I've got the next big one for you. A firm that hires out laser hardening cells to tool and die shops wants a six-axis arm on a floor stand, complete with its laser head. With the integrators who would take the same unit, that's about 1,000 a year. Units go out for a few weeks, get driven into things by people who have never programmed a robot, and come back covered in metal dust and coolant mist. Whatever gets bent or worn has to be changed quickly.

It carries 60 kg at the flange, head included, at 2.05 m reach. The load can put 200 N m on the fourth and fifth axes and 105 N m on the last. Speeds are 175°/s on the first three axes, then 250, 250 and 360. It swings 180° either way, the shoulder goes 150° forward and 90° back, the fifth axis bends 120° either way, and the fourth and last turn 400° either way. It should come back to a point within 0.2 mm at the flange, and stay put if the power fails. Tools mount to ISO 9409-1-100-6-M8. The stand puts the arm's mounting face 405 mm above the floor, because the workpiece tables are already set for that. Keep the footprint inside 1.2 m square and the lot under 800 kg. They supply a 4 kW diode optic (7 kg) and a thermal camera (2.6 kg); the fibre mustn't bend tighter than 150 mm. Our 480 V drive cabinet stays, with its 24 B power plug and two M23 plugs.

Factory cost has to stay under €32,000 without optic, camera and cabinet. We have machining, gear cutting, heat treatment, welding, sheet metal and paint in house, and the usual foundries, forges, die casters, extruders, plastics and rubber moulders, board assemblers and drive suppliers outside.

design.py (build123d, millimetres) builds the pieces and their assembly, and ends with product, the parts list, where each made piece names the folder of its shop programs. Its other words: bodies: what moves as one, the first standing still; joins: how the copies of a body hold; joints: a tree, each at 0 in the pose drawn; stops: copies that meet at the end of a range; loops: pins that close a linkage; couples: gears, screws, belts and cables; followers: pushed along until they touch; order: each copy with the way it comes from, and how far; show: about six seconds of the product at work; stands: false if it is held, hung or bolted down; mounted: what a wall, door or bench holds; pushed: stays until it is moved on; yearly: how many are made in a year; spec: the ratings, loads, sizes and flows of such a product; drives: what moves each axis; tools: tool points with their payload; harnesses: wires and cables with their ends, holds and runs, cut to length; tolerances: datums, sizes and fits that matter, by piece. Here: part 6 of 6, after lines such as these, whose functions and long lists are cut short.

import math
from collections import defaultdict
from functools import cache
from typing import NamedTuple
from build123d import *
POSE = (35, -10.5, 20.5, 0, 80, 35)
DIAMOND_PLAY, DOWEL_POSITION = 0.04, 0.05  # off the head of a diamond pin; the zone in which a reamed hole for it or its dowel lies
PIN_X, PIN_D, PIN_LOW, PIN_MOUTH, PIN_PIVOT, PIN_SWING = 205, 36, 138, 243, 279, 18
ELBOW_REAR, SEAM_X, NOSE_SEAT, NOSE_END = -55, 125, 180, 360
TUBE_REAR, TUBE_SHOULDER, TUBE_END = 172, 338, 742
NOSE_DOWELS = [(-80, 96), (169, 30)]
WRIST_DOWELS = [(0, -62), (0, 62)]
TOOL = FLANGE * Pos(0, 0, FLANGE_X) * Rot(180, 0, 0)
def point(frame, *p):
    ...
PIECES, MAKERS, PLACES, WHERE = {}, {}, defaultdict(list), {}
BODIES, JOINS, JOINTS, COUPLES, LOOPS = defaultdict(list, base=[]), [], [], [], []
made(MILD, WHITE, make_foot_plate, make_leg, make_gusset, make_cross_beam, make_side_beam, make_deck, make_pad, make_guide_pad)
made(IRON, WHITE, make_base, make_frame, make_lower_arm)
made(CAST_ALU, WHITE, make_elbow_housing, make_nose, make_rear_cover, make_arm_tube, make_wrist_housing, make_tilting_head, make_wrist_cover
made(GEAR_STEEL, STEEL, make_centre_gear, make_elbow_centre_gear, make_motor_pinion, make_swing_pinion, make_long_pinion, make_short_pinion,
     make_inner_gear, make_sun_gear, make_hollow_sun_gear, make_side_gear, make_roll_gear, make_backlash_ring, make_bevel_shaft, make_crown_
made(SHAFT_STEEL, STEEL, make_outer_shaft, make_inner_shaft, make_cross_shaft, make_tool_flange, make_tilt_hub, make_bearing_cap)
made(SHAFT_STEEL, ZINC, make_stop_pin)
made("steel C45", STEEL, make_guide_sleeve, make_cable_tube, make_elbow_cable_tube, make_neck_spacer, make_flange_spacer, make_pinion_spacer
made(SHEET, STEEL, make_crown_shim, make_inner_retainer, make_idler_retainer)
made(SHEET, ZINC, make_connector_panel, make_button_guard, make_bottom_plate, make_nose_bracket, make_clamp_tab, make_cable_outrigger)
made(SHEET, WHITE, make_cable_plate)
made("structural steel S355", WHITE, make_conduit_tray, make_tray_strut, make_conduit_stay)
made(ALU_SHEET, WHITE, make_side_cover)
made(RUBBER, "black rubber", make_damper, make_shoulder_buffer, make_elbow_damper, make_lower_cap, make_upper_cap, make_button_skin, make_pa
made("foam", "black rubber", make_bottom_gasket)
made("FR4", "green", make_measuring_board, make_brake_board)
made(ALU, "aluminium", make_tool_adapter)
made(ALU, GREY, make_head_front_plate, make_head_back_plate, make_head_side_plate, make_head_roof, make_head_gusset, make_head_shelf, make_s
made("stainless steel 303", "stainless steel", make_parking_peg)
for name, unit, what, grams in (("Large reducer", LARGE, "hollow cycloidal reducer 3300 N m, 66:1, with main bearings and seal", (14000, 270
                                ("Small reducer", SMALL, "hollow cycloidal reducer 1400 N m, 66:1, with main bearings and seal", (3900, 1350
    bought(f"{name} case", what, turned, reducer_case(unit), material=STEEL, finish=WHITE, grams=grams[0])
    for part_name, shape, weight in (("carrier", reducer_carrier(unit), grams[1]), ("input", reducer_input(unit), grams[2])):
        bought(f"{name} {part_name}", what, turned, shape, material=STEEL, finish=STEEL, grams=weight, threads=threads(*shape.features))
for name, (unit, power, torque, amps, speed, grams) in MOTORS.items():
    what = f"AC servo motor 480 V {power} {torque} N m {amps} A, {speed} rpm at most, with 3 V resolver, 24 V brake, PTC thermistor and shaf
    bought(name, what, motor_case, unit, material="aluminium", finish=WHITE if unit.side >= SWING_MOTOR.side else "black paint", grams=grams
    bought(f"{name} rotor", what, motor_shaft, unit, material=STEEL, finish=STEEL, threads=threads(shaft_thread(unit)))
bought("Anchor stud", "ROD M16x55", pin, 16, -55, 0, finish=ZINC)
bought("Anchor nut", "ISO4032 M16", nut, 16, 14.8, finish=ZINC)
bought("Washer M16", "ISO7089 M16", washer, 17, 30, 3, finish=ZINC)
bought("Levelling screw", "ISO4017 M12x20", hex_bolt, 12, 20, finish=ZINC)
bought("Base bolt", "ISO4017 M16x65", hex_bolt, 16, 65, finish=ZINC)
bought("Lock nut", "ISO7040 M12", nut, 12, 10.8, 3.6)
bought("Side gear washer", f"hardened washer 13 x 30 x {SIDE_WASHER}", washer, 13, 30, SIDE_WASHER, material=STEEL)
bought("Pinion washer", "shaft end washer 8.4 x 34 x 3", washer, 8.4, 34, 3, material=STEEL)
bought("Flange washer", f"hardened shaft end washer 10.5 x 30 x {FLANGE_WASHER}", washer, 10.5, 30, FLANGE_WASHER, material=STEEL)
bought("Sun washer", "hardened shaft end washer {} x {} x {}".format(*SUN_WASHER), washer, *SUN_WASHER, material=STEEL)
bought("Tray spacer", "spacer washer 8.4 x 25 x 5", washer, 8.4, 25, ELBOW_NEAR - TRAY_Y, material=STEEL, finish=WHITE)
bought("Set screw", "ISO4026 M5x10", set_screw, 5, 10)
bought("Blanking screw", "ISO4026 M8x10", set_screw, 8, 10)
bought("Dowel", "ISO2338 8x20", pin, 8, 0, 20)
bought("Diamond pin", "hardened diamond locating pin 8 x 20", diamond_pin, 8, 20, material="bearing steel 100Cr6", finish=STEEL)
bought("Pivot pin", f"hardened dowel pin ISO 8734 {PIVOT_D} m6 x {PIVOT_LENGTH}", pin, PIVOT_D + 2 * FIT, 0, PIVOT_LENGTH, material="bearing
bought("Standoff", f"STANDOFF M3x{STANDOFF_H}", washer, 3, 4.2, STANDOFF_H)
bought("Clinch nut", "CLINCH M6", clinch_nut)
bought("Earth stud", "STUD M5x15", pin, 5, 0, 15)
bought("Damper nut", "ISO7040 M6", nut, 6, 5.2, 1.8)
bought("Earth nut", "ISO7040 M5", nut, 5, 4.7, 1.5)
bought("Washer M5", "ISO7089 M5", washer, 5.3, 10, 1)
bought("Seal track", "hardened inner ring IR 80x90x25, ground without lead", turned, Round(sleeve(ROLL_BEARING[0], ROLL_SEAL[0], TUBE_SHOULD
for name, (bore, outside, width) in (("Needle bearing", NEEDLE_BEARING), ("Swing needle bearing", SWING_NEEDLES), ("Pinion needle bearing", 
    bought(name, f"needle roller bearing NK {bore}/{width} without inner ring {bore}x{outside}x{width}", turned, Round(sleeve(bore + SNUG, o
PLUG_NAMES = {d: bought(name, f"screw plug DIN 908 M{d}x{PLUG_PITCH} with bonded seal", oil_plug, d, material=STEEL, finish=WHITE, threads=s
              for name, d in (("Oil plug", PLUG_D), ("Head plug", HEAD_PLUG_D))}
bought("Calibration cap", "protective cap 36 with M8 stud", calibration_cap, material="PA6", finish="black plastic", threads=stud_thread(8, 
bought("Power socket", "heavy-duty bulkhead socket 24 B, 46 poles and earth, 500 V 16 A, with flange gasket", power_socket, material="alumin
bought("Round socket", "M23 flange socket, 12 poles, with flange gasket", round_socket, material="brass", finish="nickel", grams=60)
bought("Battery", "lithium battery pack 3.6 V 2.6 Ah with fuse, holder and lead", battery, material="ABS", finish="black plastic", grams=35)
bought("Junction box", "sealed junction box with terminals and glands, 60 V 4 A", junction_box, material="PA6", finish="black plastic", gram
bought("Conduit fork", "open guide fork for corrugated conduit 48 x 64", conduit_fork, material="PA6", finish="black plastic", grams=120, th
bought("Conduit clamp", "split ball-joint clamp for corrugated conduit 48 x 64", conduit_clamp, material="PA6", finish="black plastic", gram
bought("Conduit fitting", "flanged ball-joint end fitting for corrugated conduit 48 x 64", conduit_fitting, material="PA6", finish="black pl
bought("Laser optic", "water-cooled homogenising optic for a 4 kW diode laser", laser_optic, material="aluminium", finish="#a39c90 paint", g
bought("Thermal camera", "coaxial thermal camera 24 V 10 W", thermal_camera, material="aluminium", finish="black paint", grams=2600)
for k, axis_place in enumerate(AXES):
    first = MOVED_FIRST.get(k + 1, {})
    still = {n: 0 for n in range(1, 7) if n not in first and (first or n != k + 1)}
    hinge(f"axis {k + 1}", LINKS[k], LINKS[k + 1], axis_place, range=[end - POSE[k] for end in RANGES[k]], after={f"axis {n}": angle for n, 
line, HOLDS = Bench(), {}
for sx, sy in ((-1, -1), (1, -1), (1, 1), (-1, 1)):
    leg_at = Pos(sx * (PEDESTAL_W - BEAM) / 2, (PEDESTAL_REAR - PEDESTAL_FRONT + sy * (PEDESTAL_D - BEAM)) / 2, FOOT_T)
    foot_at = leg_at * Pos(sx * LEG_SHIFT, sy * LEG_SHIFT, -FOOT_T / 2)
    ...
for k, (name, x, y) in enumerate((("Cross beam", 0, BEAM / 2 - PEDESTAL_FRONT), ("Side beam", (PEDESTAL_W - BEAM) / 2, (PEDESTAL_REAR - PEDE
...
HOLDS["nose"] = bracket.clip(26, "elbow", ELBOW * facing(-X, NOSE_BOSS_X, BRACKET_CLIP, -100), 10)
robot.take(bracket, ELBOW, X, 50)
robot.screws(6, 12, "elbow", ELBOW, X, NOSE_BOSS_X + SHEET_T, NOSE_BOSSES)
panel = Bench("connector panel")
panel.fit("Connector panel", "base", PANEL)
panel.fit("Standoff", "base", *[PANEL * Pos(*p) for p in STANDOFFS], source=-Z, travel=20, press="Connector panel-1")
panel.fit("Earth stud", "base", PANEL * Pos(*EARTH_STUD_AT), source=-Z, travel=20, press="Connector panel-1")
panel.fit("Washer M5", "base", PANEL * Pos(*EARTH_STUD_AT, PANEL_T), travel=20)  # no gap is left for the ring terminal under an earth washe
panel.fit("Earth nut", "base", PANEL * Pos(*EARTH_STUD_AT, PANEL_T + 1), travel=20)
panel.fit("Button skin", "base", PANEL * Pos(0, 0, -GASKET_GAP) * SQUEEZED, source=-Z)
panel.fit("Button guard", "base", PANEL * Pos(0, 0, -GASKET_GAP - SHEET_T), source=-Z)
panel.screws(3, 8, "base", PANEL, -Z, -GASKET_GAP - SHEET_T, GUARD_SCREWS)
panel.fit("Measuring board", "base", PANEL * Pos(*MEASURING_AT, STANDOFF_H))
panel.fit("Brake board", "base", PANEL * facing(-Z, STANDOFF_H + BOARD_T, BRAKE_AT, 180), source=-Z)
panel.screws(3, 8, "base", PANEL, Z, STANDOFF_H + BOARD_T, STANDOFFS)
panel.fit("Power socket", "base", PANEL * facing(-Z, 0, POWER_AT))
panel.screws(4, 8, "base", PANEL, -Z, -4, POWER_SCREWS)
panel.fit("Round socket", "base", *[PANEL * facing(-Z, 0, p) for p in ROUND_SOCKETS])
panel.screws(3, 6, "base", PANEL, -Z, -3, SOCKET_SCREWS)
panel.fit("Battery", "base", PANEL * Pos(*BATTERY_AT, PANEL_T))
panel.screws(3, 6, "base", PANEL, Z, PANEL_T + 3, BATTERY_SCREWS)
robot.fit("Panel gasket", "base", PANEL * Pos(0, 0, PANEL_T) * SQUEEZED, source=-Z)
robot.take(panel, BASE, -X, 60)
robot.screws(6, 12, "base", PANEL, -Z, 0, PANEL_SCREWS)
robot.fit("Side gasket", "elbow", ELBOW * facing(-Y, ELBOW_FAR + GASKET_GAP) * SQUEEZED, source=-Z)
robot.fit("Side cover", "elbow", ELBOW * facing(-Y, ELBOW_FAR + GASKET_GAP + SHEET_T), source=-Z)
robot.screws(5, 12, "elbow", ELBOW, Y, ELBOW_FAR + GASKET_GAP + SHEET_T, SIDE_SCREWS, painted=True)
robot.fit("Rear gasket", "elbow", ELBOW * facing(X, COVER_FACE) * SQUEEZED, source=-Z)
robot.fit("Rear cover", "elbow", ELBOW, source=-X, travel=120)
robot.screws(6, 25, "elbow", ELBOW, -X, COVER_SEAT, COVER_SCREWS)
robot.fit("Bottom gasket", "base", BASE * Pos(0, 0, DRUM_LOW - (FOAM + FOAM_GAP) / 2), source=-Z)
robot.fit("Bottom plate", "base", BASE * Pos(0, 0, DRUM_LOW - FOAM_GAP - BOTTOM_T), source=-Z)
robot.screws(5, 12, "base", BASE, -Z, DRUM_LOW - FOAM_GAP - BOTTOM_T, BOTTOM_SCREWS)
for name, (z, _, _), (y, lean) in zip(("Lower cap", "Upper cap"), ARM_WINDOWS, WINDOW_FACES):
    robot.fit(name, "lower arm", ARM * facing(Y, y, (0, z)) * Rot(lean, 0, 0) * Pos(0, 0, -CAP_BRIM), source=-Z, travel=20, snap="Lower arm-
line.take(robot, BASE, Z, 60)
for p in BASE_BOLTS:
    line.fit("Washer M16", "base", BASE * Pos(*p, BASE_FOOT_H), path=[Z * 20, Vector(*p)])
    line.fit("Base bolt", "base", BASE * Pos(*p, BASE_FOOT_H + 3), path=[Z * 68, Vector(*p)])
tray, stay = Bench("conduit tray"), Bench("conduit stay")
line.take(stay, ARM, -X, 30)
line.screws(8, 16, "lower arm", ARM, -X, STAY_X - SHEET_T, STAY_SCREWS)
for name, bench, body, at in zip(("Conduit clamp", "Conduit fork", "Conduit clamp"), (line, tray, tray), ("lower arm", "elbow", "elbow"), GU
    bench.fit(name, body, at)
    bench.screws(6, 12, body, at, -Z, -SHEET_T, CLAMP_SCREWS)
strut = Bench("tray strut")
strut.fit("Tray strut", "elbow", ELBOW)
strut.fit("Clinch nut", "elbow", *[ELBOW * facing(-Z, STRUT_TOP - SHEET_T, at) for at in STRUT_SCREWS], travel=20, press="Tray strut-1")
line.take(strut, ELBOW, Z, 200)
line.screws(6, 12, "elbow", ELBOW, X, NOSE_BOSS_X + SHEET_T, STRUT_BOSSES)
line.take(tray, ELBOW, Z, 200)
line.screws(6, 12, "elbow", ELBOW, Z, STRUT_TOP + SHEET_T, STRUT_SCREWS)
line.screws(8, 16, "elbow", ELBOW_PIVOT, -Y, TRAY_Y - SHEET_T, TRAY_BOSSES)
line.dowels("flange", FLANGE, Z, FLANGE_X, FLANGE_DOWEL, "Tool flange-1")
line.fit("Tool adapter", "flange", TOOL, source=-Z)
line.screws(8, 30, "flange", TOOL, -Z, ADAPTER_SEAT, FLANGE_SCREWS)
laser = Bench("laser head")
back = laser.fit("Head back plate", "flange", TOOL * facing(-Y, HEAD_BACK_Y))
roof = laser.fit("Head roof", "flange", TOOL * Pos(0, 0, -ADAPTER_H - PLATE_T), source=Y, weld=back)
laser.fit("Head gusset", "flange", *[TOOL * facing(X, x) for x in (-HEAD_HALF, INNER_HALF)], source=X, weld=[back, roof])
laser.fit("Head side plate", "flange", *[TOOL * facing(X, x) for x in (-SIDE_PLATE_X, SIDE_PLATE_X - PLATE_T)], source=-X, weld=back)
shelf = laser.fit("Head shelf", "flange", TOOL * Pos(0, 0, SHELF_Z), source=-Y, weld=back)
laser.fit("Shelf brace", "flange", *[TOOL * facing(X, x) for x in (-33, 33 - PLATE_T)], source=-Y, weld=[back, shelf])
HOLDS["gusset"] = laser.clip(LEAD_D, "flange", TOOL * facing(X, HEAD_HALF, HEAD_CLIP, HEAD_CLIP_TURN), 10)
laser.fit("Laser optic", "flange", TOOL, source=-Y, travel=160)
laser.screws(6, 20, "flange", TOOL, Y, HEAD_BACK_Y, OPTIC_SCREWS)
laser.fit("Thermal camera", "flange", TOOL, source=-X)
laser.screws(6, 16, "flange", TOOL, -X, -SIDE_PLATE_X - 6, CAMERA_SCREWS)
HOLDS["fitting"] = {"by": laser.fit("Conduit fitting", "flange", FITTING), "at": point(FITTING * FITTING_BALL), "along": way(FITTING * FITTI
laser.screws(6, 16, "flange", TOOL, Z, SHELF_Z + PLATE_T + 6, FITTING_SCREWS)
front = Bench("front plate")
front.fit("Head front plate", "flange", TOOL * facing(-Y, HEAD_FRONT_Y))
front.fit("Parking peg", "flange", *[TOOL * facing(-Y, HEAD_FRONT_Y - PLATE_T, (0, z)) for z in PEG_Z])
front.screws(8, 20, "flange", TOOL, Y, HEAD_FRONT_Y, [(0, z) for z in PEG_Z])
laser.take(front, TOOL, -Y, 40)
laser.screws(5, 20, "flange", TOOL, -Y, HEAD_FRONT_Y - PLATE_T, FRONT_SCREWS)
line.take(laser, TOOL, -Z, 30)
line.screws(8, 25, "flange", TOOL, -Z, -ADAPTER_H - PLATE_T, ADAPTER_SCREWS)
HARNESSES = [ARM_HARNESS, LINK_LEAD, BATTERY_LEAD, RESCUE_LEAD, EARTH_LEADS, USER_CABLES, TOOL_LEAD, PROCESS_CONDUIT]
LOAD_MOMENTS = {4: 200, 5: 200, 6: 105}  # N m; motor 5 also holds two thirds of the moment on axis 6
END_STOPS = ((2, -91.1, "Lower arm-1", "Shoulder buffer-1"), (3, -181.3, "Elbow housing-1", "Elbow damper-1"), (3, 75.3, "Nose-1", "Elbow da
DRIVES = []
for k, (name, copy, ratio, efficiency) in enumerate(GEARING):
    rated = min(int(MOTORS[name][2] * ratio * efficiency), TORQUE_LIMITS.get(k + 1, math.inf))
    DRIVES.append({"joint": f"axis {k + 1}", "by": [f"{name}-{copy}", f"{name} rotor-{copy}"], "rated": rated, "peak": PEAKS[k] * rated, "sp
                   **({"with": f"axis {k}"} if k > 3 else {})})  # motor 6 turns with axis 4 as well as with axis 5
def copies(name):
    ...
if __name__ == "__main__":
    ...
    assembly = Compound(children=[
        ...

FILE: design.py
        *copies("Socket screw M5x10"),  # Socket screw M5x10
        *copies("Calibration cap"),  # Calibration cap
        *copies("Swing needle bearing"),  # Swing needle bearing
        *copies("Swing motor"),  # Swing motor
        *copies("Swing motor rotor"),  # Swing motor rotor
        *copies("O-ring 96"),  # O-ring 96
        *copies("Swing pinion"),  # Swing pinion
        *copies("Pinion washer"),  # Pinion washer
        *copies("Button screw M8x20"),  # Button screw M8x20
        *copies("Socket screw M10x30"),  # Socket screw M10x30
        *copies("Grommet 22x54"),  # Grommet 22x54
        *copies("Shoulder motor"),  # Shoulder motor
        *copies("Shoulder motor rotor"),  # Shoulder motor rotor
        *copies("Motor pinion"),  # Motor pinion
        *copies("Oil plug"),  # Oil plug
        *copies("Painted screw M12x16"),  # Painted screw M12x16
        *copies("Cable outrigger"),  # Cable outrigger
        *copies("Clinch nut"),  # Clinch nut
        *copies("Cable clip 22"),  # Cable clip 22
        *copies("Socket screw M6x16"),  # Socket screw M6x16
        *copies("Cable clip 26"),  # Cable clip 26
        *copies("Junction box"),  # Junction box
        *copies("Shoulder buffer"),  # Shoulder buffer
        *copies("Button screw M6x12"),  # Button screw M6x12
        *copies("Lower arm"),  # Lower arm
        *copies("Painted screw M12x40"),  # Painted screw M12x40
        *copies("Damper"),  # Damper
        *copies("Socket screw M6x40"),  # Socket screw M6x40
        *copies("Damper nut"),  # Damper nut
        *copies("Elbow housing"),  # Elbow housing
        *copies("Pinion needle bearing"),  # Pinion needle bearing
        *copies("Grommet 22x44"),  # Grommet 22x44
        *copies("Lip seal 50x65x8"),  # Lip seal 50x65x8
        *copies("Small reducer case"),  # Small reducer case
        *copies("Small reducer carrier"),  # Small reducer carrier
        *copies("Small reducer input"),  # Small reducer input
        *copies("O-ring 195"),  # O-ring 195
        *copies("Elbow cable tube"),  # Elbow cable tube
        *copies("Elbow centre gear"),  # Elbow centre gear
        *copies("Painted screw M10x35"),  # Painted screw M10x35
        *copies("Elbow motor"),  # Elbow motor
        *copies("Elbow motor rotor"),  # Elbow motor rotor
        *copies("Socket screw M8x30"),  # Socket screw M8x30
        *copies("Inner shaft"),  # Inner shaft
        *copies("Key 4"),  # Key 4
        *copies("Inner gear"),  # Inner gear
        *copies("Inner retainer"),  # Inner retainer
        *copies("Inner shaft bearing inner ring"),  # Inner shaft bearing inner ring
        *copies("Inner shaft bearing outer ring"),  # Inner shaft bearing outer ring
        *copies("Circlip 10"),  # Circlip 10
        *copies("Button screw M4x12"),  # Button screw M4x12
        *copies("Idler shaft"),  # Idler shaft
        *copies("Key 6"),  # Key 6
        *copies("Idler gear"),  # Idler gear
        *copies("Idler retainer"),  # Idler retainer
        *copies("Idler bearing inner ring"),  # Idler bearing inner ring
        *copies("Idler bearing outer ring"),  # Idler bearing outer ring
        *copies("Circlip 15"),  # Circlip 15
        *copies("Outer shaft"),  # Outer shaft
        *copies("Outer shaft bearing inner ring"),  # Outer shaft bearing inner ring
        *copies("Outer shaft bearing outer ring"),  # Outer shaft bearing outer ring
        *copies("Nose"),  # Nose
        *copies("Needle bearing"),  # Needle bearing
        *copies("Roll bearing inner ring"),  # Roll bearing inner ring
        *copies("Roll bearing outer ring"),  # Roll bearing outer ring
        *copies("Lip seal 90x110x12"),  # Lip seal 90x110x12
        *copies("Arm tube"),  # Arm tube
        *copies("Seal track"),  # Seal track
        *copies("Shim 80x100"),  # Shim 80x100
        *copies("Roll gear"),  # Roll gear
        *copies("Lip seal 30x42x7"),  # Lip seal 30x42x7
        *copies("Socket screw M8x40"),  # Socket screw M8x40
        *copies("Key 5"),  # Key 5
        *copies("Outer gear"),  # Outer gear
        *copies("Set screw"),  # Set screw
        *copies("Backlash ring"),  # Backlash ring
        *copies("Circlip 42"),  # Circlip 42
        *copies("Hollow sun gear"),  # Hollow sun gear
        *copies("Painted screw M10x75"),  # Painted screw M10x75
        *copies("Lip seal 14x26x7"),  # Lip seal 14x26x7
        *copies("Sun gear"),  # Sun gear
        *copies("Sun washer"),  # Sun washer
        *copies("Button screw M5x10"),  # Button screw M5x10
        *copies("Tilting head"),  # Tilting head
        *copies("Cup ring"),  # Cup ring
        *copies("Taper bearing inner ring"),  # Taper bearing inner ring
        *copies("Taper bearing outer ring"),  # Taper bearing outer ring
        *copies("Neck spacer"),  # Neck spacer
        *copies("Flange spacer"),  # Flange spacer
        *copies("Circlip 47"),  # Circlip 47
        *copies("Lip seal 32x47x7"),  # Lip seal 32x47x7
        *copies("Tool flange"),  # Tool flange
        *copies("Wrist housing"),  # Wrist housing
        *copies("Lip seal 130x145x5"),  # Lip seal 130x145x5
        *copies("Flange gear"),  # Flange gear
        *copies("Flange washer"),  # Flange washer
        *copies("Socket screw M10x20"),  # Socket screw M10x20
        *copies("Head plug"),  # Head plug
        *copies("Tilt hub"),  # Tilt hub
        *copies("Axle bearing inner ring"),  # Axle bearing inner ring
        *copies("Axle bearing outer ring"),  # Axle bearing outer ring
        *copies("Cross shaft"),  # Cross shaft
        *copies("Wrist bearing inner ring"),  # Wrist bearing inner ring
        *copies("Wrist bearing outer ring"),  # Wrist bearing outer ring
        *copies("Bearing cap"),  # Bearing cap
        *copies("Shim 20x28"),  # Shim 20x28
        *copies("Cross pinion"),  # Cross pinion
        *copies("Sunk screw M6x20"),  # Sunk screw M6x20
        *copies("Bevel shaft"),  # Bevel shaft
        *copies("Pinion spacer"),  # Pinion spacer
        *copies("Pinion bearing inner ring"),  # Pinion bearing inner ring
        *copies("Pinion bearing outer ring"),  # Pinion bearing outer ring
        *copies("Cup clamp"),  # Cup clamp
        *copies("Sunk screw M5x16"),  # Sunk screw M5x16
        *copies("Side gear"),  # Side gear
        *copies("Side gear washer"),  # Side gear washer
        *copies("Lock nut"),  # Lock nut
        *copies("Crown shim"),  # Crown shim
        *copies("Crown gear"),  # Crown gear
        *copies("Wrist cover"),  # Wrist cover
        *copies("O-ring 146"),  # O-ring 146
        *copies("Shim 40x47"),  # Shim 40x47
        *copies("Painted screw M5x16"),  # Painted screw M5x16
        *copies("Cover bearing inner ring"),  # Cover bearing inner ring
        *copies("Cover bearing outer ring"),  # Cover bearing outer ring
        *copies("Sunk screw M6x16"),  # Sunk screw M6x16
        *copies("Painted screw M8x35"),  # Painted screw M8x35
        *copies("Wrist motor"),  # Wrist motor
        *copies("Wrist motor rotor"),  # Wrist motor rotor
        *copies("O-ring 81"),  # O-ring 81
        *copies("Short pinion"),  # Short pinion
        *copies("Socket screw M5x45"),  # Socket screw M5x45
        *copies("Socket screw M6x20"),  # Socket screw M6x20

        *copies("Long pinion"),  # Long pinion
        *copies("Socket screw M5x60"),  # Socket screw M5x60
        *copies("Cable clip 18"),  # Cable clip 18
        *copies("Clamp tab"),  # Clamp tab
        *copies("Socket screw M6x8"),  # Socket screw M6x8
        *copies("Elbow damper"),  # Elbow damper
        *copies("Cable plate"),  # Cable plate
        *copies("Cable gasket"),  # Cable gasket
        *copies("Painted screw M5x12"),  # Painted screw M5x12
        *copies("Nose bracket"),  # Nose bracket
        *copies("Socket screw M6x10"),  # Socket screw M6x10
        *copies("Connector panel"),  # Connector panel
        *copies("Standoff"),  # Standoff
        *copies("Earth stud"),  # Earth stud
        *copies("Earth nut"),  # Earth nut
        *copies("Button skin"),  # Button skin
        *copies("Button guard"),  # Button guard
        *copies("Socket screw M3x8"),  # Socket screw M3x8
        *copies("Measuring board"),  # Measuring board
        *copies("Brake board"),  # Brake board
        *copies("Power socket"),  # Power socket
        *copies("Socket screw M4x8"),  # Socket screw M4x8
        *copies("Round socket"),  # Round socket
        *copies("Socket screw M3x6"),  # Socket screw M3x6
        *copies("Battery"),  # Battery
        *copies("Panel gasket"),  # Panel gasket
        *copies("Side gasket"),  # Side gasket
        *copies("Side cover"),  # Side cover
        *copies("Rear gasket"),  # Rear gasket
        *copies("Rear cover"),  # Rear cover
        *copies("Bottom gasket"),  # Bottom gasket
        *copies("Bottom plate"),  # Bottom plate
        *copies("Socket screw M5x12"),  # Socket screw M5x12
        *copies("Lower cap"),  # Lower cap
        *copies("Upper cap"),  # Upper cap
        *copies("Base bolt"),  # Base bolt
        *copies("Conduit tray"),  # Conduit tray
        *copies("Tray spacer"),  # Tray spacer
        *copies("Conduit stay"),  # Conduit stay
        *copies("Socket screw M8x16"),  # Socket screw M8x16
        *copies("Conduit clamp"),  # Conduit clamp
        *copies("Tray strut"),  # Tray strut
        *copies("Conduit fork"),  # Conduit fork
        *copies("Cable clip 6"),  # Cable clip 6
        *copies("Tool adapter"),  # Tool adapter
        *copies("Head back plate"),  # Head back plate
        *copies("Head roof"),  # Head roof
        *copies("Head gusset"),  # Head gusset
        *copies("Head side plate"),  # Head side plate
        *copies("Head shelf"),  # Head shelf
        *copies("Shelf brace"),  # Shelf brace
        *copies("Laser optic"),  # Laser optic
        *copies("Thermal camera"),  # Thermal camera
        *copies("Conduit fitting"),  # Conduit fitting
        *copies("Head front plate"),  # Head front plate
        *copies("Parking peg"),  # Parking peg
        *copies("Socket screw M8x20"),  # Socket screw M8x20
        *copies("Socket screw M5x20"),  # Socket screw M5x20
        *copies("Socket screw M8x25"),  # Socket screw M8x25
    ])

product = {
    "name": "Six-axis laser processing arm",
    "yearly": 1000,
    "pieces": PIECES,
    "bodies": dict(BODIES),
    "joins": JOINS,
    "joints": JOINTS,
    "couples": COUPLES,
    "loops": LOOPS,
    "followers": [{"joint": "stop pin", "between": ["Stop pin-1", "Base-1"], "pushed": True}],
    "stops": [*[{"joint": "stop pin", "at": side * PIN_SWING, "between": ["Stop pin-1", "Frame-1"]} for side in (-1, 1)],
              *[{"joint": f"axis {n}", "at": angle - POSE[n - 1], "between": pair} for n, angle, *pair in END_STOPS]],
    "tolerances": {name: {"features": [{"at": [x, *at], "d": 8, "size": "H7", "position": DOWEL_POSITION} for at in holes]}
                   for name, x, holes in (("Elbow housing", SEAM_X - 5, NOSE_DOWELS), ("Nose", SEAM_X + 5, NOSE_DOWELS),
                                          ("Arm tube", TUBE_END - 5, WRIST_DOWELS), ("Wrist housing", TUBE_END + 5, WRIST_DOWELS))},
    "drives": DRIVES,
    "tools": [{"on": "Tool flange-1", "at": point(TOOL), "payload_kg": 60}],  # the laser head is a part of this load, not added to it
    "harnesses": HARNESSES,
    "order": line.aside + line.steps,
    "show": [{"move": dict(zip((f"axis {n}" for n in range(1, 7)), angles)), "seconds": seconds} for angles, seconds in (
        ((-30, 35, -8, 0, -27, -10), 1.4), ((25, 35, -8, 0, -27, 45), 1.6), ((25, 48, -28, 30, -45, 55), 1.0), ((-20, 20, 0, -25, -80, 45), 1.4), ((0, 0, 0, 0, 0, 0), 1.2))],
    "stands": False,
    "mounted": [copy for copy in WHERE if copy.startswith(("Foot plate", "Anchor stud"))],
    "spec": {"grams": 680000, "mates": [["Tool flange-1", "PCD 100"]],
             "loads": [{"on": "Tool flange-1", "newtons": 590, "way": [0, 0, -1], "at": point(TOOL)},
                       *[{"joint": f"axis {n}", "newton_metres": torque} for n, torque in LOAD_MOMENTS.items()]]},
}
